**Kick-off: six-axis spray painting robot arm**

Builders of car-body paint lines want an arm that they can bolt into their booths and run from their own control cabinets. They keep each line for many years and lose a shift's output when one arm stops, so this is a premium product: reliability and service come before price. Plan for 800 a year.

**What it must do**
- Carry 13 kg at the tool face and reach at least 2.6 m from the shoulder axis to the middle of the wrist.
- Turn at the base by at least 90° each way, tilt the tool at least 120° from the forearm's line, and turn it at least one full turn each way, counted from the forearm.
- Reach 90°/s on the three main axes and 300°/s on the wrist axes.
- Repeat a position within 0.2 mm.
- Pass its last 350 mm, held straight, through a 260 mm round opening, with no loose hoses near wet paint.
- Handle four colours, hardener and solvent, supplied at 8 bar. At most 3 m of paint hose may lie between colour selection and tool face.

**Where it lives**
- A floor position in a booth with solvent vapour and overspray, under the IEC 60079 rules. Clean compressed air is available.
- Feet within 950 × 750 mm; mass no more than 750 kg.
- The booth's base plate has four M24 studs on a 572 × 556 mm rectangle, and two 25 mm locating pins, 556 mm apart and 70 mm behind the front studs.
- Applicators fit ISO 9409-1-100-6-M8. They need paint, hardener, a dump line, atomizing and shaping air, two pilot air signals and an earth.
- Cables and paint hoses arrive behind the base.

**Service**
- The motor of any main axis must come out in the booth without taking the arm down.
- A driven overrun must not wreck the castings.

Processes and suppliers are open.

# The design

The worst load is the arm stretched out level. I set 1,300 mm from shoulder to elbow and 1,675 mm from elbow to the wrist's middle. The elbow stops 20° short of straight, so the reach is 2,930 mm. The tool face is then 3,101 mm from the shoulder, where 13 kg alone makes 13 × 9.81 × 3.101 = 395 N m. With the arm's own weight I estimate 3,640 N m at the shoulder and 1,300 N m at the elbow. So every kilogram far out has to justify itself.

**Keeping weight off the shoulder**

Axes 1 and 2 each get the same drive unit: a 5 kW, 24 N m servo motor, spur gears of 22 and 88 teeth, and a hollow 48:1 cycloidal reducer, 192:1 in all. Less a fifth for losses, that gives 24 × 192 × 0.8 = 3,686 N m. I rate it at 3,650 N m, with 7,800 N m at peak. The brake holds 32 × 192 = 6,144 N m.

Using the same unit at the elbow would save a family of parts. But its reducer and motor weigh 73.5 kg against 29 kg for a smaller size, and 44.5 × 9.81 × 1.3 = 568 N m more at the shoulder is impossible. The elbow gets 2.5 kW and a reducer rated 1,400 N m.

A balancer would relieve the shoulder, but it adds pivots and a sliding rod that collect overspray. I leave it out, but the shoulder then has almost no static reserve, which stays open.

The three 1 kW wrist motors with their gearboxes weigh 16.7 kg. Mounted at the front of the forearm, about 0.8 m further out, they would add 131 N m. They stay in the elbow housing, and three tubular shafts drive the wrist.

**A wrist with the hoses inside**

An ordinary wrist with one square bend joint leaves the hoses outside, near the wet paint. I use three hollow bodies joined by two slanted joints, geared to turn together. The bend is four times the slant: 30° would give exactly 120°, with nothing to spare, so I take 35° and get 140°. Three concentric spur gears and ten bevel gears drive it round a bore lined to 60 mm. Shims set each bevel mesh.

Pinions of 18 teeth drive gears of 102, behind 8:1 gearboxes: 45.3:1. A 2.8 N m motor gives 2.8 × 45.3 × 0.8 = 101 N m, and I rate roll and bend at 90 N m. Axis 6 is limited to 25 N m by its small bevel gears. That holds 13 kg up to 25 / (13 × 9.81) = 0.196 m off the flange's axis.

Nine hoses and an earth lead run in one corrugated tube. Its front end sits in a cuff round which the flange turns. Axis 6 is driven from the forearm, so the wrist rolls and bends round the hoses and only axis 6 winds them. If the tube began at the collar, about 0.45 m back, 460° would twist them by about 1,000° a metre. I start it on the elbow lid instead: 460 / 1.525 = 302° a metre. At full bend I expect the tube to lie on a radius near 87 mm and to flex as hard as on 49 mm, where about 108 mm is usual, so it is a wear part. A suppler tube must be found, and its life tested with the twisted hoses.

**Structure and processes**

At 800 a year, sand casting suits the large hollow shapes; die-casting tools of that size would not pay. The pedestal is ductile iron, since weight there loads no joint. An arch between its legs lets the paint conduits through; a closed box would push them out to the side. Turret, inner arm, elbow housing and forearm beam are A356 aluminium over sand cores, milled only at seats and joints. The inner arm is a box of 296 × 124 mm with 9 mm walls. Even the full 3,640 N m stresses it below 10 MPa, but the peak torque, a crash and the panel's opening must still be worked out.

Twelve M16 screws on a 225 mm circle hold the inner arm to its reducer. At 80 kN each and a friction of 0.12 they carry 12 × 80,000 × 0.12 × 0.1125 = 12,960 N m, against the 7,800 N m peak.

The wrist bodies are turned from 6061-T6 and anodised. Gears are 42CrMo4 with induction-hardened teeth; the three small pinions are case-hardened 16MnCr5. Most brackets and the elbow's lid are laser-cut. The forearm's cover is vacuum-formed PP, 3 mm thick, in an antistatic grade. Ten conduit clamp halves an arm make 8,000 a year, enough for an injection mould in PA6-GF30.

I buy reducers, motors, wrist gearboxes, bearings, seals, valves and metering pumps. The two sizes of hollow reducer are in no catalogue, so their ratings are estimates until a maker confirms them.

**Vapour, cables and paint**

All motors and the measurement board sit inside the castings. Purge air enters at the pedestal, is released in the elbow, flows back through the hollow joints and leaves at a relief valve on the turret at about 2 kPa. Flow and pressure switches must prove the purge before the drives get power.

The harness, up to 28 mm thick, runs through the middle of axes 1, 2 and 3. The bushes in the cable tubes leave 61 mm at the large joints and 46 mm at the elbow. It lies untied in a braid and twists between clips.

Eight colour valves sit on the forearm and two metering pumps on the outside of the elbow's bulkhead. Two conduits, 79 mm across, bring the supplies from behind the base. Their hanger limits the turret to 100° each way. Where they follow the elbow I expect a radius near 100 mm where 158 mm is usual, so they too will wear until their loops are widened.

Crash buffers stand 2° past the ends of axes 1 to 3. The large ones absorb 2,400 J; I estimate 2,110 J at the shoulder. They work once and are then renewed. But that estimate leaves out a motor that keeps pushing: over the buffer's 45 mm stroke, 234 mm from the axis, it adds 7,800 × 0.045 / 0.234 = 1,500 J and makes 3,610 J. The buffers of the base and the elbow fall short in the same way, so all three axes need larger ones; the blocks and castings behind them must be worked out for the higher force, and some travel may be lost.

**Building and servicing it**

The drive units are built on the bench. The turret goes on unit 1, both go on the pedestal, and unit 2 goes into the turret's side. The inner arm, the elbow with unit 3, the bulkhead, shafts, beam and wrist follow, then harness, covers and paint equipment. Motor 2 stands 22.5° forward so that motor 1 can be lifted out under it through the turret's side opening. Motor 3 comes out through the elbow lid's opening, once the hoses fixed to the lid are loosened.

**Check against the brief**

- Payload 13 kg: to be tested. With its centre at the tool face I estimate 3,640 of 3,650 N m at the shoulder and 1,300 of 1,400 at the elbow. A centre 10 / (13 × 9.81) = 0.08 m ahead of the face already uses up the shoulder's margin, and heavy castings would too. The shoulder needs a stronger drive or a lighter forearm before release.
- Reach: met, 2,930 mm.
- Base turn ±100°, tool tilt 140°, tool turn ±460° from the forearm: met. A full roll combined with a full flange turn counted from the nose is out of range.
- Speed: to be tested. I set 100°/s for the main axes and 350°/s or more for the wrist. But 90°/s needs 90 × 192 / 6 = 2,880 rpm, and the large motor reaches 5 kW at 24 N m near 1,990 rpm. Above that it has less continuous torque. At 2,880 rpm, 5 kW gives only 16.6 × 192 × 0.8 = 2,550 N m, so a stronger motor is needed unless the paint cycle's mean load proves lower.
- Repeatability: missed on paper. With the tool bent square, the roll gear's 0.1 mm tooth play makes 0.1 × 201 / 76.5 = 0.26 mm, over the 0.2 mm allowed. It and the bend gear, which has the same play, need a closer mesh and then a test.
- Opening: met, 226 mm at the bearing cap, the widest place in the last 350 mm.
- Four colours, hardener and solvent at 8 bar: valves provided; sealing to be tested.
- Paint hose: met, 118 + 245 + 214 + 160 + 1,525 + 40 = 2,302 mm.
- Explosion protection: to be tested and certified. The board's backup battery stays live without purge and needs its own protection.
- Feet: met, about 825 × 660 mm.
- Mass: met on paper. I plan with 600 kg; the links add up nearer 640 kg.
- Base plate, tool face and applicator lines: met, with studs on 572 × 556 mm, 25 mm pins 556 mm apart and 70 mm behind, six M8 on 100 mm, seven lines and an earth. Cables plug in at the rear.
- Motor removal: met for axis 1, missed for axes 2 and 3, where the motor comes out but nothing yet guards the fitter against a falling arm. On all three the unit's oil must be drained first. On axes 2 and 3 the arm must also be propped or slung, since the brake comes out with the motor. A forgotten prop would drop the arm on the fitter, so both gear cases need a lock that grips the large spur gear wherever the arm has stopped, and bars the way to the motor's screws until it is set. With a factor of two it must hold 2 × 3,640 / 48 = 152 N m at the shoulder and 2 × 1,300 / 48 = 54 N m at the elbow; its seat in the cases has to be worked out.
- Overrun: missed on paper with the motor still pushing, 3,610 J against 2,400 J at the shoulder. To be tested once the buffers are changed. Between the stops only the buyer's controller keeps the forearm off turret, conduits and floor; its limits are still to be agreed.
- Cost at 800 a year: not costed.
- Years of service: not shown. Reducer, bearing and gear life must be worked out.

The heavy places of pedestal, inner arm and beam may not feed soundly, so the first castings must be cut open.

**An arm that can still drop or hit too hard**

The model that follows has neither the joint locks nor the stronger buffers. Both hold up its release: no arm goes into a booth without them.

design.py (build123d, millimetres) builds the pieces and their assembly, and ends with product, the parts list, where each made piece names the folder of its shop programs. Its other words: bodies: what moves as one, the first standing still; joins: how the copies of a body hold; joints: a tree, each at 0 in the pose drawn; loops: pins that close a linkage; couples: gears, screws, belts and cables; order: each copy with the way it comes from, and how far; show: about six seconds of the product at work; stands: false if it is held, hung or bolted down; mounted: what a wall, door or bench holds; yearly: how many are made in a year; spec: the ratings, loads, sizes and flows of such a product; drives: what moves each axis; tools: tool points with their payload; harnesses: wires and cables with their ends, holds and runs, cut to length; tolerances: datums, sizes and fits that matter, by piece. Part 1 of 5:

FILE: design.py
"""Six-axis spray painting robot: arched pedestal, closed turret, single inner arm, covered process arm and hollow wrist."""

import math
from bisect import bisect
from dataclasses import dataclass
from functools import cache
from types import SimpleNamespace as Sizes

from build123d import *


# ---------------------------------------------------------------- axes and pose
SHOULDER_Z, INNER_ARM, OUTER_ARM = 1010, 1300, 1605  # the outer arm ends at the wrist's first slanted joint
WEDGE, SLANT, NOSE = 140, 35, 102  # between the slanted joints; their slant; from the second to the tool face
TURN, LEAN, DROOP, ROLL = -4, -6, 34, -75
# The controller keeps the outer arm off the turret, the conduits and the floor, which these ranges alone don't
# Axis 6 is counted from the outer arm, where its motor and pinion run: while they stand, the wrist rolls round the flange and its hoses.
RANGE = Sizes(turret=(-100, 100), shoulder=(-65, 150), elbow=(-70, 70), roll=(-720, 720), bend=(-720, 720), flange=(-460, 460))
OVERRUN, SQUARE = 2, 5  # degrees from the end of a range to its buffer, and on to where the half-crushed buffer is met square
DRAFT, STOCK, MOST_STOCK = 1.1, 3, 5.8  # castings' draft and machining stock
GASKET_SHEET, GASKET = 1.2, 1  # gaskets as cut and as squeezed
REDUCER_1_Z, REDUCER_2_Y, REDUCER_3_Y = 590, 235, 231  # output faces

# ---------------------------------------------------------------- drives; z runs from the reducer's output face to the motor
# Bolt circles are (thread, count, diameter). The two larger motors have IEC 60072 flanges and shaft ends with a shoulder, made to order; keys follow DIN 6885
MOTOR_L = Sizes(square=142, corners=188, length=270, flange=14, pilot=130, bolts=(10, 4, 165), shaft=22, reach=50, key=6, rotor=(80, 150), sockets=28)
MOTOR_M = Sizes(square=115, corners=148, length=190, flange=11, pilot=95, bolts=(8, 4, 115), shaft=19, reach=40, key=6, rotor=(64, 95), sockets=22)
MOTOR_S = Sizes(square=80, corners=104, length=165, flange=9, pilot=70, bolts=(6, 4, 90), shaft=14, reach=30, key=5, rotor=(42, 80), sockets=18)
# Oil is filled and drained from outside, at the reducer's ports (angle, z). Axes 2 and 3 are filled to 70 %, and the air over the oil takes its swelling.
# Upright, on axis 1, it is pumped in at the lowest port until it shows in the vessel over the spur gears, which breathes into the turret.
LARGE = Sizes(motor=MOTOR_L, output=270, body=324, flange=380, flange_z=(45, 75), top=100, tube=70, seal=85, hub=120, wheel_bore=84,
              output_bolts=(16, 12, 225), case_bolts=(12, 16, 354), wheel_bolts=(6, 6, 102), tube_bolts=(5, 4, 92), mount_bolts=(10, 16, 408),
              module=2, teeth=(22, 88), face=20, ratio=48, mount=430, mount_z=100, pilot=386, deck=112, motor_z=160,
              case_tap=23, bracket=(-75, 45), plugs=[(-10, -72)], ports=[(22.5, 36), (202.5, 36), (292.5, 18)], pocket=60)  # axes 1 and 2
SMALL = Sizes(motor=MOTOR_M, output=190, body=232, flange=280, flange_z=(33, 55), top=75, tube=55, seal=70, hub=96, wheel_bore=68,
              output_bolts=(12, 8, 155), case_bolts=(10, 12, 258), wheel_bolts=(5, 6, 82), tube_bolts=(5, 4, 77), mount_bolts=(8, 12, 336),
              module=1.5, teeth=(24, 96), face=15, ratio=48, mount=354, mount_z=77, pilot=316, deck=86, motor_z=125,
              case_tap=21, bracket=(-68, 30), plugs=[], ports=[(0, 24), (180, 24)], pocket=50)  # axis 3
TIGHT = 0.008  # a side, where a bearing's ring, a pin or a key is pressed in
PILOT_PLAY = 0.2  # of a gear case on its reducer and in its casting
BACKLASH = 0.05  # off each spur tooth
SEAL_GRIP = 0.25  # a shaft seal's outside over its bore, as in DIN 3760
TUBE_RING = Sizes(cord=1.5, deep=1.15, z=(8, 10))  # the O-ring's groove in a cable tube
DRIVE_2_CLOCK = 22.5  # motor 2 stands so far forward, which lets motor 1 be lifted out under it

# ---------------------------------------------------------------- stops
# At full speed and reach, links, payload, rotor and the fall over the stroke bring 1490, 2110 and 550 J to axes 1 to 3.
# A buffer takes 2400 J at up to 63 kN, or 625 J at up to 23 kN, and is then renewed.
# Each block is let so deep into its casting, and bears on its heel.
LARGE_BLOCK = Sizes(long=84, wide=40, high=77, let=10, upright=22, foot=50, thread=16, tap=33, screws=(35, 65), boss=56, buffer_z=54, buffer=Sizes(d=45, high=70, thread=10, stud=14))
SMALL_BLOCK = Sizes(long=56, wide=30, high=63, let=6, upright=16, foot=40, thread=10, tap=25, screws=(25, 45), boss=42, buffer_z=45, buffer=Sizes(d=35, high=50, thread=8, stud=12))
LARGE_DOG, SMALL_DOG = Sizes(long=70, wide=40, high=42, let=10, screws=15), Sizes(long=40, high=32, spigot=(25, 10))  # a block on the shoulder, a round post on the elbow
STOP_CUTTER = 12  # mills the blocks' pockets

# ---------------------------------------------------------------- pedestal
# Side outlines (x, z, radius): on the middle plane, and on a leg's outer face
PEDESTAL_MIDDLE = [(-697, -9.5), (137, -9.5), (137, 39, 12), (-261, 81, 30), (-258, 310, 25), (267, 425), (267, 575), (-200, 570, 60), (-420, 500, 60), (-577, 425, 15), (-523, 303, 40), (-559, 43, 20), (-697, 37, 10)]
PEDESTAL_SIDE = [(-690, -2.5), (130, -2.5), (130, 32, 12), (-268, 74, 30), (-265, 318, 25), (260, 445), (260, 500), (-260, 480, 60), (-400, 462, 60), (-568, 404, 15), (-516, 305, 40), (-552, 36, 20), (-690, 30, 10)]
BRIDGE_MIDDLE = [(-509, 297, 10), (-262, 323, 40), (250, 432), (250, 565), (-198, 560, 50), (-416, 491, 50), (-563, 420, 10)]  # the room inside
BRIDGE_SIDE = [(-502, 299, 10), (-268, 328, 40), (250, 452), (250, 493), (-252, 474, 50), (-398, 454, 50), (-554, 400, 10)]
PEDESTAL = Sizes(half=330, lean=3.5, arch=212, arch_z=(283, 312), nose=200, wall=10, boss=150, deck=558, rear=-585, belly=135)
ANCHORS = [(-632, 278, 27), (-60, 278, 28)]  # x, y and height of the seat
ANCHOR_WELL = Sizes(d=54, z=(36, 60))  # drilled for the front nuts and their socket, as the lower conduit sweeps over them
LOCATORS = (-130, 278, 55, 38)  # likewise of the reamed holes for the base plate's two locating pins
PORT = Sizes(z=350, wide=340, high=124, rim=22, plate=6)  # connector opening at the rear
STOP_1 = Sizes(r=247, buffer=148, z=601, block=LARGE_BLOCK)  # the buffers' radius and their angle from straight ahead
STOP_PLAN = [(0, 205), (114, 208, 8), (114, 262, 8), (40, 311, 20), (0, 312)]  # half the pad under them (across, rearward)
SECTOR = Sizes(r=(192.5, 220, 266), thick=35, band=61, ear=14, round=11)  # the stop under the turret's front: a band with two ears

# ---------------------------------------------------------------- turret and its cover
RIM_AT, RIM_SLOPE = (0, -185, 990), 63  # the cover's seat leans back; outlines on it are right halves (across, up the slope)
RIM = [(0, -297), (178, -292, 40), (308, -120, 60), (331, -11, 150), (334, 90, 60), (255, 218, 60), (90, 296, 60), (0, 299)]
RIM_SCREWS = [(0, -278), (148, -276), (262, -155), (312, -11), (287, 140), (200, 227), (75, 281)]
# Further sections of the turret: y at the height of RIM_AT, slope, outline (x, z, radius)
TURRET_SECTIONS = [(-100, 75, [(0, 724), (285, 731, 30), (330, 875, 60), (338, 975, 150), (334, 1060, 60), (245, 1175, 60), (88, 1249, 60), (0, 1253)]),
                   (10, 90, [(0, 723), (326, 731, 25), (335, 870, 60), (337, 970, 150), (330, 1045, 60), (230, 1165, 60), (82, 1243, 60), (0, 1247)]),
                   (146, 90, [(0, 723), (296, 731, 25), (303, 865, 60), (304, 965, 150), (299, 1030, 60), (200, 1155, 60), (72, 1234, 60), (0, 1239)])]
TURRET = Sizes(wall=10, lip=34, lip_depth=22, neck=216, neck_top=758, lug=(290, 52), crest=(85, 1278), vent=(108, 88, 1230))
# Behind the shoulder side: the ring that joins the screw bosses, and the rib (wide, deep) through which a riser feeds it; a second rib takes the gauge hole
CHEEK = Sizes(ring=18, feed=(36, 24), gauge=20)
LUG = Sizes(x=(222, 310), wide=100, z=(640, 690), bolts=(247, 22), hanger=(654, 275, 299))  # the block under the turret's front
COVER_FOOT = [(150, -256, 25), (288, -104, 25), (304, 62, 25), (228, 192, 25), (55, 266, 25)]
COVER_CROWN = [(146, -250, 22), (282, -102, 22), (299, 48, 22), (236, 130, 22), (30, 210, 22)]
COVER = Sizes(flange=10, wall=6, high=165, crease=(-110, 150), top=(225, 118), chin=(-256, 22))

# ---------------------------------------------------------------- inner arm
ARM = Sizes(half=148, near=221, far=345, parting=295, corner=22, wall=9, boss=13, pad=(172, 322, 488), pad_y=307, clamp_z=918, clips=(810, 975), plug=445)
HUB = Sizes(r=243, near=205, recess=195, web=260, window=136, cap=164, edge=44, spares=(224, 35, 71))  # spare tapped holes: radius and angles
HEAD = Sizes(r=172, near=215, recess=126, web=252, window=104, cap=130, edge=16, taper=33)
BROW = Sizes(r=70, reach=142, angle=15, taper=14)  # the head slopes forward to a round nose, so far from the elbow and so many degrees below it
RATING_PLATE = [(y, z) for y in (268, 312) for z in (268, 296)]  # holes for its drive pins, on the arm's front
PANEL = [(62, 712, 15), (120, 768, 30), (120, 1030, 30), (80, 1068, 15)]  # right half (x, z)
PANEL_SCREWS = [(52, 725), (107, 830), (107, 960), (68, 1055)]
# The radius of the buffers and of the dog, and the dog's angle from the arm's length
STOP_2, STOP_3 = Sizes(r=234, dog_r=224, angle=-42.5, dog=LARGE_DOG, block=LARGE_BLOCK), Sizes(r=200, dog_r=200, angle=180, dog=SMALL_DOG, block=SMALL_BLOCK)

# ---------------------------------------------------------------- outer arm
# Elbow housing: x, bottom, top, far side, radius of the far corners
ELBOW_ROWS = [(-92, -160, 60, 142, 20), (-72, -178, 92, 142, 20), (0, -180, 122, 142, 20), (190, -167, 128, 144, 30), (320, -158, 158, 161, 150), (612, -158, 158, 161, 150)]
ELBOW = Sizes(lid=-98, front=600, rear=-86, wall=8, half=158, mouth=136, bolts=147, back=128, ear=254, ear_z=(-38, 80), bulkhead=15)
ELBOW_RIB = [(105, 100, 502, 86, 96, 4), (168, 245, 498, 87.3, 94.7, 3), (203, 410, 495, 88, 94, 2.5)]  # slopes up from the elbow to behind the rear latch: z, its extent in x and y, corner radius
LID = [(-85, -176, 32), (0, -178, 200), (320, -156, 200), (596, -156, 28), (596, 156, 28), (320, 156, 40), (190, 126, 40), (0, 120, 30), (-85, 76, 28)]
# The lid is screwed down on metal, over an O-ring in a groove; groove and screws lie so far in from its edge
LID_SEAL = Sizes(cord=3, wide=4, deep=2.3, groove=18, screws=8.5, count=22)
BEAM = Sizes(front=1401, flange=32, r=(124, 114), wall=7, flat=-12, foot=18, window=(1150, 1360, 50), bore=84, bosses=((740, 1100), 70), boss_y=-20)
# Process cover: x, its side's y, half height, edge radius, fall of the crown
SHROUD_ROWS = [(-150, -150, 112, 45, 8), (-125, -166, 150, 50, 10), (-75, -186, 212, 58, 16), (0, -200, 258, 64, 20), (70, -204, 271, 66, 21), (150, -203, 262, 62, 20), (270, -196, 222, 48, 15),
               (400, -187, 193, 36, 11), (700, -177, 168, 32, 10), (1000, -167, 143, 30, 9), (1240, -159, 123, 30, 8), (1330, -154, 120, 38, 8), (1400, -127, 119, 84, 7), (1450, -118, 119, 104, 6)]
SHROUD = Sizes(wall=3, grip=3.05, latch=3.13, x=(-119, 1430), rim=(69, 14), head=-88, step=(362, 398), corner=45, draft=2)
LATCHES, LATCH_Y = (425, 1040), (46, 16)
SHAFT_CIRCLE, SHAFT_ANGLES = 90, (0, 72, -72)  # drive shafts of axes 4, 5 and 6, from the far side upward
GEARBOX = Sizes(d=80, length=80, pilot=50, bolts=(6, 4, 70), shaft=14, reach=46, ratio=8)
PUMPS = Sizes(y=-55, z=34, square=58, motor=150, length=56, bolts=(5, 4, 62), pilot=30)

# ---------------------------------------------------------------- wrist; z runs along the arm from the first slanted joint
COLLAR = Sizes(r=114, z=(BEAM.front - OUTER_ARM, -112), bolts=(8, 5, 208), cap_bolts=(5, 10, 211), cap=14, spigot=2)
MAIN_BEARING, SLEEVE_BEARING, INNER_BEARING = (160, 186, 13), (100, 125, 13), (70, 90, 10)
PINION_BEARING, NEEDLE_BEARING = (15, 35, 11), (12, 18, 12)  # behind and ahead of each wrist pinion's teeth
NIP = 0.2  # a main bearing's rings stand so far out of their seats, so that the screws tighten on them
SHIM = 0.5  # the middle one of a set in steps of 0.05, from which each bevel mesh is set
JOINT = Sizes(r=100, back=-12, skirt=-6, spigot=11.5, seat=15, floor=35, neck=170, thread=190, bush=98, bolts=(5, 9, 142), pins=107)  # along a slanted axis
WRIST_BORE, LINER = 60, 1.5
# The flexible tube round the applicator's hoses, its length, the thread of its two fittings, and its bush in the beam
GUARD = Sizes(bore=23, d=30.7, long=1525, fitting=40, pitch=1.5, seat=90, z=(-226, -212), hole=70, panel=4, lip=3)
GROMMET = Sizes(bore=41, hole=48, d=54, barb=0.5, neck=10)  # in which the tube slides on its way there
CUFF_BEARING, GUARD_SEAL = (45, 58, 7), (50, 62, 7)  # the spindle turns in these round the cuff on the tube's front end
RING = Sizes(module=1.5, teeth=(18, 102), face=12, z=(-146, -166, -185), bolts_4=(5, 10, 139), bolts_5=(4, 10, 90))
APEX = WEDGE / 2 / math.cos(math.radians(SLANT))  # where the two slanted axes meet
BEVEL_MODULE, ADDENDUM, DEDENDUM, ROOT_ROUND = 3, 2.7, 3.4, 0.9
BEVEL_PLAY = 0.03
BEVEL_5, BEVEL_6 = Sizes(teeth=38, cone=90 - SLANT / 2, face=10), Sizes(teeth=28, cone=90 - SLANT / 2, face=8.5)
BEVEL_CROWN, BEVEL_TIE = Sizes(teeth=28, cone=90 - SLANT, face=8), Sizes(teeth=58, cone=90 - SLANT, face=10)
TOOL = Sizes(d=138, face=125, bore=63, bolts=(8, 6, 100), pin=8)  # ISO 9409-1-100-6-M8

# ---------------------------------------------------------------- hose package
CONDUIT, CONDUIT_BORE, BOOTH_TAIL = 79, 60, 100
CLAMP = Sizes(pitch=102, long=220, wide=40, half=51, screws=100, lean=3, pinch=0.6)
CLAMP_SLEEVE = Sizes(d=11, wall=1.2, hole=11.3)  # the screws tighten on steel
PLATE, HANGER_PLATE, THIN = 8, 10, 4  # thickness of the clamps' brackets, the hanger and the lighter plates
LOW_CLAMP = (400, 170)  # so far out and up that it and its conduits pass the feet and anchors through the buffers' whole stroke
HANGER_LEG = Sizes(at=(324, 572), lean=12, wide=50, joggle=(150, 250), angle=24)  # its middle line, and the two bends along it that set its foot outward
SIDE_CLAMP, SIDE_CLAMP_RISE, ARCH_CLAMP = (335, -510, 670), 4, (-520, 26, 150)
STAND_OFF = Sizes(z=402, bend=50, length=452, angle=28, wide=52)
STRUT = Sizes(d=30, wall=3, x=276, z=603, rise=22, end=-300)
ENTRY = Sizes(bend=38, angle=20, row=119, edge=166, z=(-90, 42), half=140)  # the plate that closes the process cover's rear end, and where on it the conduits go in

# ---------------------------------------------------------------- standard sizes
PITCH = {3: 0.5, 4: 0.7, 5: 0.8, 6: 1, 8: 1.25, 10: 1.5, 12: 1.75, 16: 2, 20: 2.5}
CLEAR = {3: 3.4, 4: 4.5, 5: 5.5, 6: 6.6, 8: 9, 10: 11, 12: 13.5, 16: 17.5, 20: 22}
CAP_HEAD = {3: (5.5, 2.5), 4: (7, 3), 5: (8.5, 4), 6: (10, 5), 8: (13, 6), 10: (16, 8), 12: (18, 10), 16: (24, 14), 20: (30, 17)}  # ISO 4762: head, key
CLINCH_HOLE = 8.7  # for a self-clinching nut M6
COUNTERBORE = {4: 8, 5: 10, 6: 11, 8: 15, 10: 18, 12: 20, 16: 26}
WASHER = {12: (13, 24, 2.5), 16: (17, 30, 3)}  # ISO 7089
CUT, KEEP = Mode.SUBTRACT, Mode.INTERSECT
X, Y, Z = Vector(1, 0, 0), Vector(0, 1, 0), Vector(0, 0, 1)


# ================================================================ sketches and features
def sin(angle):
    return math.sin(math.radians(angle))


def cos(angle):
    return math.cos(math.radians(angle))


def tan(angle):
    return math.tan(math.radians(angle))


def level(z, way=1):
    """The plane at height z that looks up (1) or down (-1)."""
    return Plane((0, 0, z), X, Z * way)


def side(y, way=-1):
    """The plane at y that looks along -y, where its coordinates are (x, z), or along +y, where they are (x, -z)."""
    return Plane((0, y, 0), X, Y * way)


def across(x, way=1):
    """The plane at x that looks along +x, where its coordinates are (y, z), or along -x, where they are (y, -z)."""
    return Plane((x, 0, 0), Y, X * way)


def circle(count, d, first=0, centre=(0, 0)):
    return [(centre[0] + d / 2 * cos(first + 360 * k / count), centre[1] + d / 2 * sin(first + 360 * k / count)) for k in range(count)]


def both(half):
    """A right half and its mirror image."""
    return [*half, *[(-p[0], *p[1:]) for p in half[::-1] if p[0]]]


def box(x0, x1, y0, y1, r=0):
    return [(x0, y0, r), (x1, y0, r), (x1, y1, r), (x0, y1, r)]


def drafted(x0, x1, y0, y1, r):
    """A rounded rectangle that is drawn from the sand along x, and so widens toward x = 0."""
    rise = max(-x0, x1) * tan(DRAFT)
    return [(x0, y0, r), (0, y0 - rise), (x1, y0, r), (x1, y1, r), (0, y1 + rise), (x0, y1, r)]


def corners(points):
    """Each corner of a polygon, the ways to its neighbours, and its radius or chamfer."""
    for before, here, after in zip([points[-1], *points], points, [*points[1:], points[0]]):
        p = Vector(*here[:2])
        yield p, (Vector(*before[:2]) - p).normalized(), (Vector(*after[:2]) - p).normalized(), here[2] if len(here) > 2 else 0


def outline(points):
    """The face inside corners (x, y) or (x, y, radius)."""
    stops = []
    for p, a, b, r in corners(points):
        half = a.get_angle(b) / 2
        stops.append((p + a * (r / tan(half)), p + (a + b).normalized() * (r / sin(half) - r), p + b * (r / tan(half))) if r else (p,))
    edges = []
    for here, after in zip(stops, [*stops[1:], stops[0]]):
        edges += [Edge.make_three_point_arc(*here)] if len(here) > 1 else []
        edges.append(Edge.make_line(here[-1], after[0]))
    return Face(Wire(edges))


def inset(points, by):
    """An anticlockwise polygon with all its sides moved inward."""
    moved = []
    for p, a, b, r in corners(points):
        m, n = Vector(a.Y, -a.X), Vector(-b.Y, b.X)
        q = p + (m + n) * (by / (1 + m.dot(n)))
        moved.append((q.X, q.Y, r and max(r - by, 5)))
    return moved


def spaced(points, count):
    """Places evenly round an outline, from where the x axis leaves it."""
    wire = outline(points).outer_wire()
    first = wire.param_at_point((max(p[0] for p in points), 0))
    return [(round(p.X, 1), round(p.Y, 1)) for p in (wire @ ((first + k / count) % 1) for k in range(count))]


def chamfered(points):
    """A polygon whose corners (r, z, chamfer) are broken."""
    return [(q.X, q.Y) for p, a, b, c in corners(points) for q in ((p + a * c, p + b * c) if c else (p,))]


def tube(bore, d, z0, z1, edge=0):
    return box(bore / 2, d / 2, z0, z1, edge)


def turned(profile, on=Plane.XY, mode=Mode.ADD):
    """Revolves a half section (r, z, chamfer) about the plane's normal."""
    rounded(chamfered(profile), on, mode)


def rounded(profile, on=Plane.XY, mode=Mode.ADD):
    """Revolves a half section (r, z, radius) about the plane's normal."""
    revolve(on * (Plane.XZ * outline(profile)), Axis(on.origin, on.z_dir), mode=mode)


def prism(points, z0, z1, on=Plane.XY, mode=Mode.ADD):
    extrude(on.offset(z0) * outline(points), z1 - z0, dir=on.z_dir, mode=mode)


def disc(d, z0, z1, on=Plane.XY, at=((0, 0),), mode=Mode.ADD):
    extrude([on * (Pos(*p, z0) * Face(Wire.make_circle(d / 2))) for p in at], z1 - z0, dir=on.z_dir, mode=mode)


def boss(d, z0, z1, on=Plane.XY, at=((0, 0),)):
    """Cast bosses, d across at z1, with draft down to z0."""
    add([Solid.make_cone(d / 2 + (z1 - z0) * tan(3), d / 2, z1 - z0, Plane(on.location * Pos(*p, z0))) for p in at])


def skin(sections, ruled=True):
    """The solid through (plane, outline) sections."""
    return Solid.make_loft([(plane * outline(points)).outer_wire() for plane, points in sections], ruled)


def ridge(on, size=900):
    """What lies over a cast face that runs along the pull (the plane's x) and falls by the draft to both sides of the parting."""
    fall = size * tan(DRAFT)
    return Solid.extrude(on * (side(-size) * outline([(-size, -fall), (0, 0), (size, -fall), (size, size), (-size, size)])), on.y_dir * 2 * size)


def pad(shape, depth, on, stock=STOCK, most=MOST_STOCK):
    """A cast pad under the plane, whose x is the pull: an outline or a diameter, with stock and draft on its face."""
    face = outline(shape) if isinstance(shape, list) else Face(Wire.make_circle(shape / 2))
    extent = face.bounding_box()
    crest = min(stock + max(extent.max.X, -extent.min.X) * tan(DRAFT), most)
    return Solid.extrude(on.offset(-depth) * face, on.z_dir * (depth + crest + 1)) - ridge(on.offset(crest))


@dataclass
class Holes:
    """Holes that start on a face. tap: length of thread, of size d. seat: diameter and depth of a counterbore, which starts `over` above the face. flat: bored to a flat floor."""

    face: Plane
    at: list
    d: float
    depth: float
    tap: float = 0
    seat: tuple = ()
    over: float = 0
    through: bool = False
    ream: bool = False
    fine: float = 0
    flat: bool = False

    @property
    def pitch(self):
        return self.fine or PITCH[self.d]

    @property
    def core(self):
        return round(self.d - self.pitch + 0.01, 1) if self.tap else self.d

    @property
    def sunk(self):
        return self.seat[1] if self.seat else 0

    def seats(self, lift=0):
        """Where the heads of screws bear."""
        return [self.face.location * Pos(*p, lift - self.sunk) for p in self.at]

    def threads(self):
        ends = [[list(self.face.from_local_coords((*p, z))) for z in (-self.sunk, -self.tap)] for p in self.at]
        return [{"male": False, "d": self.d, "pitch": self.pitch, "from": a, "to": b} for a, b in ends]


def tapped(face, at, d, length, **more):
    return Holes(face, at, d, length + 2.5 * (more.get("fine") or PITCH[d]), tap=length, **more)


def tapped_through(face, at, d, wall, **more):
    return Holes(face, at, d, wall, tap=wall, through=True, **more)


def clear(face, at, d, wall, sunk=None, **more):
    return Holes(face, at, CLEAR[d], wall, seat=() if sunk is None else (COUNTERBORE[d], sunk), through=True, **more)


def gauge_hole(at, way, d=6):
    """One on each side of a joint: the mastering gauge's pins enter both only at the axis's zero"""
    return Holes(Plane(at, z_dir=way), [(0, 0)], d, 1.5 * d, over=1, ream=True)


def drill(*sets):
    for h in sets:
        top, steps = h.over + 0.01, []
        for d, depth in [*([h.seat] if h.seat else []), *([(h.d, h.tap)] if h.tap else []), *([] if h.tap == h.depth else [(h.core, h.depth)])]:
            steps, top = [*steps, (d / 2, top), (d / 2, -depth)], -depth
        point = 0 if h.through or h.flat else h.core / 2 * tan(20)
        cutter = Solid.revolve(Plane.XZ * outline([(0, h.over + 0.01), *steps, (0, top - point)]), 360, Axis.Z)
        add([h.face.location * Pos(*p) * cutter for p in h.at], mode=CUT)


def seat_profile(d, depth, cord=0, over=12):
    """A bored seat under z = 0 with a lead-in, or with the step that holds an O-ring of that cord at its mouth."""
    mouth = [(d / 2, -0.77 * cord), (d / 2 + 1.3 * cord, -0.77 * cord), (d / 2 + 1.3 * cord, over)] if cord else [(d / 2, -0.6), (d / 2 + 0.6, 0), (d / 2 + 0.6, over)]
    return [(0, over), (0, -depth), (d / 2, -depth), *mouth]


@dataclass
class Sheet:
    """A flat blank with its holes (x, y, d) and tapped holes (x, y, thread), and bends (x, angle) that run along its y. Its first leg lies on z = 0."""

    t: float
    points: list
    holes: list = ()
    taps: list = ()
    bends: list = ()
    k = 0.43

    @property
    def radius(self):
        return 1.5 * self.t

    def allowance(self, angle):
        return math.radians(abs(angle)) * (self.radius + self.k * self.t)

    def pivot(self, n):
        x, angle = self.bends[n]
        return Vector(x - self.allowance(angle) / 2, 0, self.t + self.radius if angle > 0 else -self.radius)

    def leg(self, n):
        """Where the flat of the leg after n bends comes to lie."""
        if not n:
            return Location()
        angle, pivot = self.bends[n - 1][1], self.pivot(n - 1)
        return self.leg(n - 1) * Pos(pivot) * Rot(0, -angle, 0) * Pos(-pivot - X * self.allowance(angle))

    def tapped(self):
        sizes = sorted({(d, sum(x > at for at, _ in self.bends)) for x, _, d in self.taps})
        return [tapped_through(Plane(self.leg(leg)).offset(self.t), [(x, y) for x, y, size in self.taps if (size, sum(x > at for at, _ in self.bends)) == (d, leg)], d, self.t, fine=1.5 * (d > 12)) for d, leg in sizes]

    def spot(self, x, y, top=True):
        """A place on the blank's top or underside once it is bent, with z out of the metal."""
        return self.leg(sum(x > at for at, _ in self.bends)) * (Pos(x, y, self.t) if top else Pos(x, y) * Rot(180, 0, 0))


def setback(t, angle=90):
    """How much nearer to a bend's line than to its outside corner a point of either leg lies."""
    blank = Sheet(t, [])
    return (blank.radius + t) * tan(angle / 2) - blank.allowance(angle) / 2


def folded(sheet):
    with BuildSketch() as flat:
        add(outline(sheet.points))
        for x, y, d in (*sheet.holes, *sheet.taps):
            with Locations((x, y)):
                Circle(d / 2, mode=CUT)
    cuts = [-2000, *(x + way * sheet.allowance(angle) / 2 for x, angle in sheet.bends for way in (-1, 1)), 2000]
    strips = [flat.sketch & outline(box(a, b, -2000, 2000)) for a, b in zip(cuts, cuts[1:])]
    with BuildPart() as p:
        for n, strip in enumerate(strips):
            leg = Plane(sheet.leg(n // 2))
            if n % 2:
                span, angle = strip.bounding_box(), sheet.bends[n // 2][1]
                edge = leg * (across(cuts[n]) * outline(box(span.min.Y, span.max.Y, 0, sheet.t)))
                revolve(edge, Axis(leg.from_local_coords(sheet.pivot(n // 2)), leg.y_dir * -angle), abs(angle))
            else:
                extrude([leg * f for f in strip.faces()], sheet.t, dir=leg.z_dir)
    return p.part


def gasket(outside, inside, screws, d):
    """Its outlines are corner lists or diameters."""
    with BuildPart() as p:
        for shape, mode in ((outside, Mode.ADD), (inside, CUT)):
            (prism if isinstance(shape, list) else disc)(shape, 0, GASKET_SHEET, mode=mode)
        disc(CLEAR[d], 0, GASKET_SHEET, at=screws, mode=CUT)
    return p.part


# ================================================================ where the links stand
TURRET_AT = Rot(0, 0, TURN)
ARM_AT = TURRET_AT * Pos(0, 0, SHOULDER_Z) * Rot(0, LEAN, 0)
ELBOW_AT = ARM_AT * Pos(0, 0, INNER_ARM) * Rot(0, DROOP, 0)
COLLAR_AT = ELBOW_AT * across(OUTER_ARM).location
ROLL_AT = COLLAR_AT * Rot(0, 0, 90 + ROLL)  # x points to the wedge's thick side
NOSE_AT = ROLL_AT * Pos(0, 0, WEDGE) * Rot(180, 0, 0)  # z points back from the second slanted joint
SLANTED = Plane(Rot(0, SLANT, 0))
FAR_SLANTED = Plane(Pos(0, 0, WEDGE) * Rot(180, 0, 0) * SLANTED.location)
RIM_PLANE = Plane(Pos(RIM_AT) * Rot(RIM_SLOPE, 0, 0))
# Each drive unit in the link that carries its motor
UNIT_1, UNIT_2, UNIT_3 = Plane((0, 0, REDUCER_1_Z), -X, Z), Plane((0, REDUCER_2_Y, SHOULDER_Z), Z, -Y), Plane((0, REDUCER_3_Y, 0), -Z, -Y)
DRIVE_2_AT = TURRET_AT * UNIT_2.location * Rot(0, 0, -DRIVE_2_CLOCK)


def facing(plane, z):
    """The plane at z along another, looking back."""
    return Plane(plane.offset(z).origin, plane.x_dir, -plane.z_dir)


def bolt_circle(bolts, centre=(0, 0)):
    """Bolts that straddle the x axis."""
    return circle(bolts[1], bolts[2], 180 / bolts[1], centre)


def half_crushed(stop):
    """A buffer's height when it is met square."""
    size = stop.block.buffer
    return size.high - (stop.r - size.d / 2) * tan(SQUARE)


def stop_places(stop, ends, y, z):
    """The two stop blocks on a face at y, round an axis at height z: x points away from the dog at the end of its swing."""
    places = []
    for end, way in zip(ends, (-1, 1)):
        angle = stop.angle + end + way * (OVERRUN + SQUARE)
        onward = Vector(cos(angle), 0, -sin(angle)) * way
        places.append(Plane(Vector(stop.r * sin(angle), y, z + stop.r * cos(angle)) + onward * (stop.dog.long / 2 + half_crushed(stop)), onward, Y))
    return places


def stop_holes(places, block=LARGE_BLOCK):
    return [tapped(place.offset(-block.let), [(x, 0) for x in block.screws], block.thread, block.tap) for place in places]


def stop_pockets(places, block=LARGE_BLOCK, over=0):
    r = STOP_CUTTER / 2
    for place in places:
        prism(box(-r, block.long, -block.wide / 2 - r, block.wide / 2 + r, r), -block.let, over + 1, place, CUT)


def stop_boss(place, block):
    """Cut from a core, so that metal stands round the block's pocket and screws."""
    prism(box(block.screws[0] - 18, block.screws[1] + 18, -17, 17, 15), -block.boss, 0, place, CUT)
    prism(box(-16, block.long + 14, -block.wide / 2 - 16, block.wide / 2 + 16, 15), -block.let - 10, 0, place, CUT)


# ================================================================ pedestal
DECK = Plane((0, 0, REDUCER_1_Z + 5), Y, Z)
PORT_FACE = Plane((PEDESTAL.rear, 0, PORT.z), -Y, -X)
STOPS_1 = [Plane(Rot(0, 0, way * STOP_1.buffer) * Pos(STOP_1.r, way * half_crushed(STOP_1), STOP_1.z) * Rot(0, 0, way * 90)) for way in (-1, 1)]
STOP_PAD = Plane((0, 0, STOP_1.z), Y, Z)
BELLY_SLOPE = 12.5
BELLY = Plane((0, 0, 362), Y, (sin(BELLY_SLOPE), 0, -cos(BELLY_SLOPE)))  # opening for reducer 1's bolts
BELLY_D, BELLY_SCREWS = 330, bolt_circle((6, 16, 306))
PORT_SCREWS = [(x, way * (PORT.high / 2 - 10)) for x in (-155, -52, 52, 155) for way in (-1, 1)]
ANCHOR_HOLES = [Holes(level(z), [(x, y), (x, -y)], 28, z, seat=(45, 0), over=14, through=True) for x, y, z in ANCHORS]  # for M24, ISO 273 coarse
ARCH_SEAT, ARCH_FACED = Plane((ARCH_CLAMP[0], 0, PORT.z - PORT.high / 2), Y, -Z), (-120, 140, -75, 30)  # faced in the arch's roof, under the port
ARCH_SCREWS = [(y, x) for y in (-98, -66) for x in (-38, -10)]
PEDESTAL_HOLES = Sizes(
    reducer=clear(level(PEDESTAL.deck, -1), bolt_circle(LARGE.output_bolts), 16, REDUCER_1_Z - PEDESTAL.deck, sunk=3),
    belly=tapped(BELLY, BELLY_SCREWS, 6, 13),
    port=tapped(PORT_FACE, PORT_SCREWS, 6, 15),
    arch=tapped(ARCH_SEAT, ARCH_SCREWS, 8, 14),
    earth=tapped(ARCH_SEAT, [(80, -38), (122, -38)], 6, 15),
    locators=Holes(level(LOCATORS[2]), [(LOCATORS[0], way * LOCATORS[1]) for way in (-1, 1)], 25, LOCATORS[2], seat=(LOCATORS[3], 0), over=14, through=True, ream=True),
    gauge=gauge_hole(STOP_PAD.from_local_coords((0, TURRET.neck + 12)), Z),
)


def nose_plan(by):
    """The bridge from above: from the legs' front corners it narrows to a round nose about axis 1."""
    r, corner = PEDESTAL.nose - by, Vector(-257 - by, 314 - by)
    angle = math.degrees(math.atan2(corner.Y, corner.X) - math.acos(r / corner.length))
    with BuildSketch() as plan:
        with BuildLine():
            Polyline((-900, 0), (-900, 400), (corner.X, 400), corner, (r * cos(angle), r * sin(angle)))
            CenterArc((0, 0), r, 0, angle)
            mirror(about=Plane.XZ)
        make_face()
    return plan.face()


@cache
def pedestal_pattern():
    outer = Plane(Pos(0, -PEDESTAL.half, 0) * Rot(90 - PEDESTAL.lean, 0, 0))
    with BuildPart() as p:
        add(skin([(side(0), PEDESTAL_MIDDLE), (outer, PEDESTAL_SIDE)]))
        fillet([e for e in p.faces().sort_by(Axis.Y)[0].edges() if e.center().Z > 0], 7)
        mirror(about=Plane.XZ)
        extrude(Pos(0, 0, 200) * (outline(box(-300, 400, -390, 390)) - nose_plan(0)), 500, dir=Z, mode=CUT)
        add(pad(2 * PEDESTAL.boss, 70, DECK))
        add(pad(BELLY_D, 40, BELLY))
        add(pad(drafted(-PORT.wide / 2, PORT.wide / 2, -PORT.high / 2, PORT.high / 2, 12), 80, PORT_FACE))
        add(pad(both(STOP_PLAN), 84, STOP_PAD))
    return p.part


@cache
def pedestal_arch():
    """The way between the legs, with the legs' pockets and the taper of the toes."""
    half, (low, high) = PEDESTAL.arch, PEDESTAL.arch_z
    with BuildPart() as p:
        add(skin([(across(x), box(-half, half, -90, z, 40)) for x, z in ((-740, low), (-540, low), (-262, high), (180, high))]))
        prism([(-40, -half + 2), (90, -half - 14, 150), (150, -half - 70), (150, half + 70), (90, half + 14, 150), (-40, half - 2)], -40, 110)
        prism([(-520, 75, 20), (-288, 95, 20), (-286, 306, 20), (-492, 284, 20)], -301, 301, Plane.XZ)
        for y0, y1 in ((-312, -226), (226, 312)):
            prism([(-525, -40), (-160, -40), (-160, 46, 15), (-270, 60, 15), (-525, 58, 15)], y0, y1, Plane.XZ)  # hollow feet
    return p.part


@cache
def pedestal_core():
    with BuildPart() as p:
        add(skin([(side(0), BRIDGE_MIDDLE), (side(-288), BRIDGE_SIDE)]))
        mirror(about=Plane.XZ)
        extrude(nose_plan(PEDESTAL.wall), 700, dir=Z, mode=KEEP)
        disc(2 * PEDESTAL.boss, PEDESTAL.deck - 4, 600, mode=CUT)
        disc(BELLY_D, -24, 0, BELLY, mode=CUT)
        disc(2 * PEDESTAL.belly, 318, PEDESTAL.deck)
        disc(LARGE.tube + 48, 500, 660)
        prism(inset(box(-PORT.wide / 2, PORT.wide / 2, -PORT.high / 2, PORT.high / 2, 30), PORT.rim), -110, 70, PORT_FACE)
    return p.part


def make_pedestal():
    with BuildPart() as p:
        add(pedestal_pattern())
        add([pedestal_arch(), pedestal_core()], mode=CUT)
        split(bisect_by=Plane.XY)
        disc(2 * PEDESTAL.boss + 10, 0, 15, DECK, mode=CUT)
        turned(seat_profile(LARGE.output + 0.05, 5), DECK, CUT)
        disc(BELLY_D + 6, 0, 15, BELLY, mode=CUT)
        prism(box(-180, 180, -75, 75), 0, 15, PORT_FACE, CUT)
        prism(inset(both(STOP_PLAN), -2), 0, 15, STOP_PAD, CUT)
        prism(box(*ARCH_FACED), 0, 10, ARCH_SEAT, CUT)
        stop_pockets(STOPS_1)
        r, (floor, top) = ANCHOR_WELL.d / 2, ANCHOR_WELL.z
        for x, y in ANCHOR_HOLES[1].at:
            turned([(0, floor - r * tan(31)), (r, floor), (r, top), (0, top)], Plane((x, y, 0)), CUT)
        drill(*ANCHOR_HOLES, *vars(PEDESTAL_HOLES).values(), *stop_holes(STOPS_1))
    return p.part


# ================================================================ turret
SEAT_1, SEAT_2 = facing(UNIT_1, LARGE.mount_z), facing(UNIT_2, LARGE.mount_z)
STOPS_2 = stop_places(STOP_2, RANGE.shoulder, SEAT_2.origin.Y, SHOULDER_Z)
PILOT_DEPTHS, LUG_BOLTS = (53, 34), [(LUG.bolts[0], way * LUG.bolts[1]) for way in (-1, 1)]
CHEEK_Z = TURRET.neck_top + 4  # the shoulder side is faced from here up
NECK_PROUD = 20  # the neck stands so far over that face at the stop blocks' heels
TURRET_HOLES = Sizes(
    case_1=tapped(SEAT_1, bolt_circle(LARGE.mount_bolts), 10, 22),
    case_2=tapped(SEAT_2, bolt_circle(LARGE.mount_bolts), 10, 22),
    lug=tapped(level(LUG.z[1], -1), LUG_BOLTS, 12, 26),
    cover=tapped(RIM_PLANE, both(RIM_SCREWS), 8, 16),
    vent=tapped_through(level(TURRET.vent[2]), [TURRET.vent[:2]], 20, 26, fine=1.5, seat=(50, 0), over=16),
    gauge_1=gauge_hole((-TURRET.neck, 0, SEAT_1.origin.Z + 14), -X),
    gauge_2=gauge_hole((-HUB.r - 20, SEAT_2.origin.Y, SHOULDER_Z), Y),
)


def turret_sections(wall):
    sections = [(RIM_PLANE, inset(both(RIM), 3 + wall))]
    for y, slope, half in TURRET_SECTIONS:
        points = both([(x, (z - RIM_AT[2]) / sin(slope), *r) for x, z, *r in half])
        sections.append((Plane(Pos(0, y, RIM_AT[2]) * Rot(slope, 0, 0)), inset(points, wall)))
    return sections


@cache
def turret_pattern():
    (reach, half), (crest, top), bottom = TURRET.lug, TURRET.crest, SEAT_1.origin.Z
    with BuildPart() as neck:
        disc(2 * TURRET.neck, bottom - 12, TURRET.neck_top + 1)
        prism([(150, -half - 4), (reach, -half, 8), (reach, half, 8), (150, half + 4)], bottom - 12, bottom + 46)
        add([ridge(level(TURRET.neck_top)), ridge(level(bottom - MOST_STOCK, -1))], mode=CUT)
    with BuildPart() as p:
        add(skin(turret_sections(0), ruled=False))
        for way in (-1, 1):
            split(bisect_by=Plane((0, SEAT_2.origin.Y + 10, 0), z_dir=(way * sin(DRAFT), -cos(DRAFT), 0)))
        add(pad(inset(both(RIM), 1), 10, RIM_PLANE, most=9))
        add(neck.part)
        add(pad(drafted(-crest, crest, -30, 12, 10), 45, level(top), stock=0))
        x, y, z = TURRET.vent
        add(pad([(40, y - 26), (x + 24, y - 24, 15), (x + 24, y + 24, 15), (40, y + 26)], 30, level(z)))
    return p.part


@cache
def turret_core():
    with BuildPart() as p:
        add(skin(turret_sections(TURRET.wall), ruled=False))
        split(bisect_by=RIM_PLANE.offset(-TURRET.lip_depth), keep=Keep.BOTTOM)
        split(bisect_by=SEAT_2.offset(-TURRET.wall), keep=Keep.BOTTOM)
        disc(LARGE.mount, -CHEEK.ring, 0, SEAT_2, mode=CUT)
        disc(26, -32, 0, SEAT_2, TURRET_HOLES.case_2.at, CUT)
        prism(box(-CHEEK.feed[0] / 2, CHEEK.feed[0] / 2, 0, 400), -CHEEK.feed[1], 0, SEAT_2, CUT)
        prism(box(-CHEEK.gauge / 2, CHEEK.gauge / 2, TURRET_HOLES.gauge_2.face.origin.X - CHEEK.gauge / 2, 0, 8), -CHEEK.ring, 0, SEAT_2, CUT)
        for place in STOPS_2:
            stop_boss(place, STOP_2.block)
        prism(inset(both(RIM), TURRET.lip), -TURRET.lip_depth - 1, 60, RIM_PLANE)
        disc(LARGE.pilot - 2 * STOCK, -54, 60, SEAT_1)
        disc(LARGE.pilot - 2 * STOCK, -40, 70, SEAT_2)
    return p.part


def make_turret():
    with BuildPart() as p:
        add(turret_pattern())
        add(turret_core(), mode=CUT)
        prism(box(-400, 400, -320, 300), 0, 20, RIM_PLANE, CUT)
        split(bisect_by=SEAT_1, keep=Keep.BOTTOM)
        prism(box(-400, 400, CHEEK_Z, 1300), -20, 0, side(SEAT_2.origin.Y), CUT)
        turned(seat_profile(LARGE.pilot, PILOT_DEPTHS[0], cord=3, over=1), SEAT_1, CUT)
        turned(seat_profile(LARGE.pilot, PILOT_DEPTHS[1], cord=3, over=1), SEAT_2, CUT)
        stop_pockets(STOPS_2, over=NECK_PROUD)
        drill(*vars(TURRET_HOLES).values(), *stop_holes(STOPS_2))
    return p.part


COVER_FACETS = [Plane((0, v0, h0), X, (0, h0 - h1, v1 - v0)) for (v0, h0), (v1, h1) in ((COVER.crease, COVER.top), (COVER.chin, COVER.crease))]
COVER_HOLES = clear(level(COVER.flange), both(RIM_SCREWS), 8, COVER.flange, sunk=2)


def cover_dome(wall):
    """The facets: a drafted wall, the face, and the chin below the crease."""
    with BuildPart() as p:
        add(skin([(level(-STOCK - wall), inset(both(COVER_FOOT), wall)), (level(COVER.high), inset(both(COVER_CROWN), wall))]))
        for facet in COVER_FACETS:
            split(bisect_by=facet.offset(-wall), keep=Keep.BOTTOM)
        fillet([e for e in p.edges() if e.bounding_box().min.Z > 0], 9 - wall)
    return p.part


@cache
def cover_pattern():
    with BuildPart() as p:
        add(skin([(level(-STOCK), both(RIM)), (level(COVER.flange), inset(both(RIM), 0.6))]))
        add(cover_dome(0))
    return p.part


def make_turret_cover():
    with BuildPart() as p:
        add(cover_pattern())
        add(cover_dome(COVER.wall), mode=CUT)
        split(bisect_by=Plane.XY)
        drill(COVER_HOLES)
    return p.part


# ================================================================ inner arm
ARM_ENDS = [(HUB, LARGE, Plane((0, 0, 0), X, Y), REDUCER_2_Y), (HEAD, SMALL, Plane((0, 0, INNER_ARM), X, Y), REDUCER_3_Y)]
PANEL_FACE = side(ARM.near - 2)
CAP_Y, CLIP_Y = ARM.far + 2, ARM.far - 28
BACK_PADS = Plane((-ARM.pad[0], ARM.parting, 0), -Y, -X)
PAD_RELIEF = Sizes(d=20, deep=2, at=(ARM.parting - ARM.pad_y, ARM.clamp_z))  # under the tip of the clamp's middle screw
DOG_SEATS = [Plane((stop.dog_r * sin(stop.angle), y, z + stop.dog_r * cos(stop.angle)), (cos(stop.angle), 0, -sin(stop.angle)), -Y) for stop, y, z in ((STOP_2, HUB.near + LARGE_DOG.let, 0), (STOP_3, HEAD.near, INNER_ARM))]
DOG_SCREWS, DOG_GROOVE = [(way * LARGE_DOG.screws, 0) for way in (-1, 1)], LARGE_DOG.long + 0.2
ARM_EARTH = (-52, 892)
CLIP = Sizes(bore=27, trunk=28, band=2, wide=15, screw=25.5)  # DIN 3016 cushioned clips; the trunk through axis 1 is the thickest bundle


def cap_screws(end):
    return circle(8, end.cap + end.window + 2, 22.5)


ARM_HOLES = Sizes(
    reducers=[Holes(axis.offset(end.web), bolt_circle(unit.output_bolts), CLEAR[d], end.web - y, seat=(WASHER[d][1] + 2, 2), through=True) for end, unit, axis, y in ARM_ENDS for d in unit.output_bolts[:1]],
    caps=[tapped(axis.offset(CAP_Y), cap_screws(end), 6, 13) for end, _, axis, _ in ARM_ENDS],
    clips=[tapped(side(CLIP_Y), [(CLIP.screw, z) for z in ARM.clips], 6, 12, seat=(34, 0), over=4)],
    panel=[tapped(PANEL_FACE, both(PANEL_SCREWS), 6, 13)],
    dogs=[tapped(DOG_SEATS[0], DOG_SCREWS, 16, 30), Holes(DOG_SEATS[1], [(0, 0)], SMALL_DOG.spigot[0], SMALL_DOG.spigot[1] + 1, seat=(SMALL_DOG.long + 2, 0), over=4, ream=True, flat=True),
          tapped(DOG_SEATS[1], [(0, 0)], 12, 41)],
    gauges=[gauge_hole((2 - end.r, end.near + 14, axis.origin.Z), -X) for end, _, axis, _ in ARM_ENDS],
    spares=[tapped(side(HUB.near), [(HUB.spares[0] * sin(a), HUB.spares[0] * cos(a)) for a in HUB.spares[1:]], 12, 18)],
    plate=[Holes(across(ARM.half), RATING_PLATE, 5, 4)],
    earth=[tapped(side(CLIP_Y), [ARM_EARTH], 6, 15, seat=(34, 0), over=4)],
    plug=[tapped_through(side(ARM.near + 2), [(0, ARM.plug)], 12, ARM.wall - 2, fine=1.5, seat=(24, 0), over=3)],
    pads=[tapped(BACK_PADS, [(ARM.parting - ARM.pad_y, z + dz) for z in (STAND_OFF.z, ARM.clamp_z) for dz in (-40, 40)], 10, 20)],
)


def head_section(y, r, nose):
    """An egg: the circle about the elbow, the brow's nose, and the tangents between them."""
    touch = math.degrees(math.acos((r - nose) / BROW.reach))
    with BuildLine() as egg:
        back, front = CenterArc((0, 0), r, touch, 360 - 2 * touch), CenterArc((BROW.reach, 0), nose, -touch, 2 * touch)
        Line(back @ 1, front @ 0)
        Line(front @ 1, back @ 0)
    return side(y).location * Pos(0, INNER_ARM) * Rot(0, 0, -BROW.angle) * egg.wire()

def arm_head(wall):
    """Nearly straight as far as the parting, and from there tapered to its cap."""
    r, nose = HEAD.r - wall, BROW.r - wall
    sections = [head_section(HEAD.near + wall, r - 2.5, nose - 2.5), head_section(ARM.parting - wall / 3, r, nose), head_section(ARM.far - wall, r - HEAD.taper + wall / 2, nose - BROW.taper + wall / 4)]
    with BuildPart() as p:
        add(Solid.make_loft(sections, ruled=True))
        fillet(p.faces().sort_by(Axis.Y)[0].edges(), 6)
        fillet(p.faces().sort_by(Axis.Y)[-1].edges(), HEAD.edge - wall)
    return p.part


def arm_body(wall):
    """The shaft with the round hub and the head at its ends; with a wall, the room inside."""
    half, near, far, r = ARM.half - wall, ARM.near + wall, ARM.far - wall, ARM.corner - wall
    rim, face = HUB.r - wall, HUB.near + wall
    with BuildPart() as p:
        prism(both([(half - 3, near, r), (half, ARM.parting), (half - 2, far, r)]), 0, INNER_ARM)
        rounded([(0, face), (rim - 2.5, face, 6), (rim, ARM.parting), (rim - 2, far, HUB.edge - wall), (0, far)], ARM_ENDS[0][2])
        add(arm_head(wall))
        for end, _, axis, y in ARM_ENDS:
            rounded([(0, 190), (end.recess + wall + 2, 190), (end.recess + wall, y - 5 + wall, 5 + wall), (0, y - 5 + wall)], axis, CUT)
    return p.part


@cache
def arm_pattern():
    reach, low, high = ARM.pad
    with BuildPart() as p:
        add(arm_body(0))
        for end, _, axis, _ in ARM_ENDS:
            boss(2 * end.cap, ARM.far - 5, CAP_Y + STOCK, axis)
        add(skin([(PANEL_FACE.offset(-6), inset(both(PANEL), -0.5)), (PANEL_FACE.offset(STOCK), both(PANEL))]))
        boss(SMALL_DOG.long + 10, -10, 2, DOG_SEATS[1])
        add(pad(drafted(-32, 14, low, high, 8), 40, BACK_PADS))
        add(pad(drafted(-32, 14, ARM.clamp_z - 62, ARM.clamp_z + 62, 8), 40, BACK_PADS))
        add(pad(drafted(-14, 32, low, high, 8), 34, Plane((reach + 6, ARM.parting, 0), Y, X), stock=0))
    return p.part


@cache
def arm_core():
    with BuildPart() as p:
        add(arm_body(ARM.wall))
        for end, unit, axis, y in ARM_ENDS:
            rounded([(0, y), (unit.output / 2 + 30, y), (unit.output / 2 + 2, end.web, 8), (0, end.web)], axis, CUT)
            disc(ARM.boss, CAP_Y - 21, CAP_Y, axis, cap_screws(end), CUT)
        disc(ARM.boss, -21, 0, PANEL_FACE, both(PANEL_SCREWS), CUT)
        disc(16, -30, 2, side(CLIP_Y), [*ARM_HOLES.clips[0].at, ARM_EARTH], CUT)
        prism(box(-32, 32, -17, 17, 15), -43, 0, DOG_SEATS[0], CUT)
        prism(box(-46, 46, -30, 30), -9, 2, DOG_SEATS[0], CUT)
        rounded([(0, 0), (24, 0), (24, -14, 5), (14, -30), (14, -53, 5), (0, -53)], DOG_SEATS[1], CUT)
        for holes in (*ARM_HOLES.gauges, *ARM_HOLES.spares):
            disc(holes.d + 10, -holes.depth - 7, -5, holes.face, holes.at, CUT)
        for end, unit, axis, y in ARM_ENDS:
            disc(unit.tube + 48, y - 50, ARM.parting, axis)
            disc(2 * end.window, ARM.parting, CAP_Y + 45, axis)
        prism(inset(both(PANEL), 26), -30, 45, PANEL_FACE)
    return p.part


def make_inner_arm():
    with BuildPart() as p:
        add(arm_pattern())
        add(arm_core(), mode=CUT)
        for _, unit, axis, y in ARM_ENDS:
            turned(seat_profile(unit.output + 0.05, 5), facing(axis, y - 5), CUT)
        split(bisect_by=side(CAP_Y))
        prism(inset(both(PANEL), -4), 0, 6, PANEL_FACE, CUT)
        prism(box(-60, 40, 300, ARM.clamp_z + 80), 0, 10, BACK_PADS, CUT)
        prism(box(-DOG_GROOVE / 2, DOG_GROOVE / 2, -40, 40), 0, LARGE_DOG.let + 4, DOG_SEATS[0], CUT)
        with BuildSketch(BACK_PADS):
            SlotCenterPoint((-32, ARM.clamp_z), PAD_RELIEF.at, PAD_RELIEF.d)
        extrude(amount=-PAD_RELIEF.deep, mode=CUT)
        drill(*(h for group in vars(ARM_HOLES).values() for h in group))
    return p.part


LID_FLANGE, LID_WALL, CAP_HIGH = 9, 5, 24  # of the inner arm's caps and panel
PANEL_HOLES = clear(level(LID_FLANGE), both(PANEL_SCREWS), 6, LID_FLANGE, sunk=1.5, over=6)


def panel_crown(wall):
    """The panel's raised middle, arched across the arm."""
    with BuildPart() as p:
        add(skin([(level(-STOCK - wall), inset(both(PANEL), 20 + wall)), (level(32), inset(both(PANEL), 26 + wall))]))
        disc(2 * (330 - wall), 600, 1200, Plane((0, 0, 26 - 330), X, Y), mode=KEEP)
    return p.part


@cache
def panel_pattern():
    with BuildPart() as p:
        add(skin([(level(-STOCK), both(PANEL)), (level(LID_FLANGE), inset(both(PANEL), 0.6))]))
        add(panel_crown(0))
    return p.part


def make_arm_panel():
    with BuildPart() as p:
        add(panel_pattern())
        add(panel_crown(LID_WALL), mode=CUT)
        split(bisect_by=Plane.XY)
        drill(PANEL_HOLES)
    return p.part


def cap_holes(end):
    return clear(level(LID_FLANGE), cap_screws(end), 6, LID_FLANGE, sunk=1.5)


def cap_pattern(end):
    """A dished cap over a reducer's bolts, with room for the harness to bend"""
    with BuildPart() as p:
        rounded([(0, -STOCK), (end.cap, -STOCK), (end.cap - 0.6, LID_FLANGE, 2), (end.window - 4, LID_FLANGE, 6), (end.window - 19, CAP_HIGH, 25), (0, CAP_HIGH)])
    return p.part


def cap_core(end):
    with BuildPart() as p:
        rounded([(0, -20), (end.window - 1, -20), (end.window - 2, -STOCK), (end.window - 22, CAP_HIGH - LID_WALL, 20), (0, CAP_HIGH - LID_WALL)])
    return p.part


def arm_cap(end):
    with BuildPart() as p:
        add(cap_pattern(end))
        add(cap_core(end), mode=CUT)
        split(bisect_by=Plane.XY)
        drill(cap_holes(end))
    return p.part


def make_shoulder_cap():
    return arm_cap(HUB)


def make_elbow_cap():
    return arm_cap(HEAD)


# ================================================================ process cover
def shroud_row(x):
    """The cover's sizes at x, on curves that pass through its rows and don't overshoot them."""
    rates = [[(v - u) / (b[0] - a[0]) for u, v in zip(a, b)] for a, b in zip(SHROUD_ROWS, SHROUD_ROWS[1:])]
    slopes = [rates[0], *([2 * u * v / (u + v) if u * v > 0 else 0 for u, v in zip(a, b)] for a, b in zip(rates, rates[1:])), rates[-1]]
    k = min(max(bisect([row[0] for row in SHROUD_ROWS], x) - 1, 0), len(rates) - 1)
    step = SHROUD_ROWS[k + 1][0] - SHROUD_ROWS[k][0]
    t = (x - SHROUD_ROWS[k][0]) / step
    return [(1 + 2 * t) * (1 - t) ** 2 * a + t * (1 - t) ** 2 * step * u + t * t * (3 - 2 * t) * b + t * t * (t - 1) * step * v
            for a, b, u, v in zip(SHROUD_ROWS[k], SHROUD_ROWS[k + 1], slopes[k], slopes[k + 1])][1:]


def shroud_half(x):
    """Points (y, z) with their normals, from the middle of the crowned side round the edge and along the top."""
    y, half, r, fall = shroud_row(x)
    crown = ((half - r) ** 2 + fall**2) / (2 * fall)
    meet, last = math.degrees(math.atan2(half - r, crown - fall)), 90 - SHROUD.draft
    arcs = [(Vector(y + crown + r, 0), crown + r, meet * f) for f in (0, 0.35, 0.65, 0.87)]
    arcs += [(Vector(y + fall + r, half - r), r, meet + (last - meet) * k / 4) for k in range(5)]
    points = [(centre + Vector(-cos(a), sin(a)) * radius, Vector(-cos(a), sin(a))) for centre, radius, a in arcs]
    start, normal = points[-1]
    return points + [(start + Vector(1, tan(SHROUD.draft)) * ((SHROUD.rim[0] + 30 - start.X) * f), normal) for f in (0.07, 0.2, 0.5, 1)]


@cache
def shroud_body(wall):
    sections, (first, last) = [], (SHROUD_ROWS[0][0], SHROUD_ROWS[-1][0])
    for x in range(first, last + 1, 25):
        half = [p - n * (wall * math.hypot(1, (q - p).dot(n))) for (p, n), (q, _) in zip(shroud_half(x), shroud_half(x + 1))]
        half[-1] += Vector(1, tan(SHROUD.draft)) * wall
        points = [Vector(x, p.X, -p.Y) for p in half[:0:-1]] + [Vector(x, p.X, p.Y) for p in half]
        run = [0, 45, 84, 112, 129, 144, 159, 174, 189, 205, 235, 304, 420]
        bow = Edge.make_spline(points, parameters=[-s for s in run[:0:-1]] + run)
        sections.append(Wire([bow, Edge.make_line(points[-1], points[0])]))
    return Solid.make_loft(sections)


def latch_seat(k, way):
    """The inside of the cover's top (1) or bottom (-1) wall at a fastener, looking out."""
    def height(x):
        p, _ = shroud_half(x)[-1]
        return p.Y - (p.X - LATCH_Y[k]) * tan(SHROUD.draft)

    x = LATCHES[k]
    normal = Vector(height(x - 0.5) - height(x + 0.5), -tan(SHROUD.draft), way)
    return Plane((x, LATCH_Y[k], way * height(x)), Y.cross(normal) * way, normal).offset(-SHROUD.grip)


LATCH_SEATS = [[latch_seat(k, way) for way in (1, -1)] for k in range(2)]
SHROUD_TRIM = [(SHROUD.x[0], -300), (SHROUD.x[1], -300), (SHROUD.x[1], SHROUD.rim[1]), (SHROUD.step[1], SHROUD.rim[0]), (SHROUD.step[0], SHROUD.head, SHROUD.corner), (SHROUD.x[0], SHROUD.head)]
SHROUD_HOLES = [Holes(seat.offset(SHROUD.wall + 1), [(0, 0)], 11, SHROUD.wall + 2, through=True) for pair in LATCH_SEATS for seat in pair]


def make_process_cover():
    with BuildPart() as p:
        add(shroud_body(0))
        prism(SHROUD_TRIM, -400, 400, mode=KEEP)
        add(shroud_body(SHROUD.wall), mode=CUT)
        drill(*SHROUD_HOLES)
    return p.part


# ================================================================ elbow housing and arm beam
SEAT_3 = facing(UNIT_3, SMALL.mount_z)
STOPS_3 = stop_places(STOP_3, RANGE.elbow, SEAT_3.origin.Y, 0)
LID_FACE, BEAM_REAR = side(ELBOW.lid), ELBOW.front + ELBOW.bulkhead
LID_SCREWS, LID_GROOVE = spaced(inset(LID, LID_SEAL.screws), LID_SEAL.count), inset(LID, LID_SEAL.groove)
BEAM_BOLTS = [(ELBOW.bolts * cos(a), ELBOW.bolts * sin(a)) for a in (-80, -54, -27, 0, 27, 54, 80)] + [(-26, -ELBOW.bolts), (-26, ELBOW.bolts)]
BULKHEAD_BOLTS = [(-72, -ELBOW.bolts), (-72, ELBOW.bolts), (-87, -95), (-87, 95)]
BEAM_PINS = [(ELBOW.bolts * cos(a), ELBOW.bolts * sin(a)) for a in (-67, 67)]
SHAFTS = [(SHAFT_CIRCLE * cos(a), SHAFT_CIRCLE * sin(a)) for a in SHAFT_ANGLES]
# Gear case 3 is screwed from the housing's side where the flange stands free, and from its own side elsewhere
CASE_3_BOLTS = circle(*SMALL.mount_bolts[1:])
CASE_3_FREE, CASE_3_BLIND = CASE_3_BOLTS[5:11], CASE_3_BOLTS[11:] + CASE_3_BOLTS[:5]
ENTRY_SCREWS = [(-22, z) for z in (-60, 40)]
ELBOW_HOLES = Sizes(
    free=clear(UNIT_3.offset(SMALL.mount_z + 19), CASE_3_FREE, 8, 19, sunk=0, over=9),
    blind=tapped(SEAT_3, [(x, -y) for x, y in CASE_3_BLIND], 8, 15),
    lid=tapped(LID_FACE, LID_SCREWS, 6, 9.5),
    front=tapped(across(ELBOW.front), BEAM_BOLTS + BULKHEAD_BOLTS, 8, 18),
    pins=Holes(across(ELBOW.front), BEAM_PINS, 8, 14, ream=True),
    bracket=tapped(across(ELBOW.rear, -1), [(y, -z) for y, z in ENTRY_SCREWS], 8, 16),
    gauge=gauge_hole((-ELBOW.ear - 2, ELBOW.back + 10, 0), -X),
)


def elbow_sections(wall):
    near = ELBOW.lid + 15 if wall else ELBOW.lid - 2.4
    return [(across(x), [(near, z0 + wall), (far - 4 - wall, z0 + wall, r - wall), (far - wall, 0), (far - 4 - wall, z1 - wall, r - wall), (near, z1 - wall), (near - (0.01 if wall else MOST_STOCK - 2.4), 0)])
            for x, z0, z1, far, r in ELBOW_ROWS]
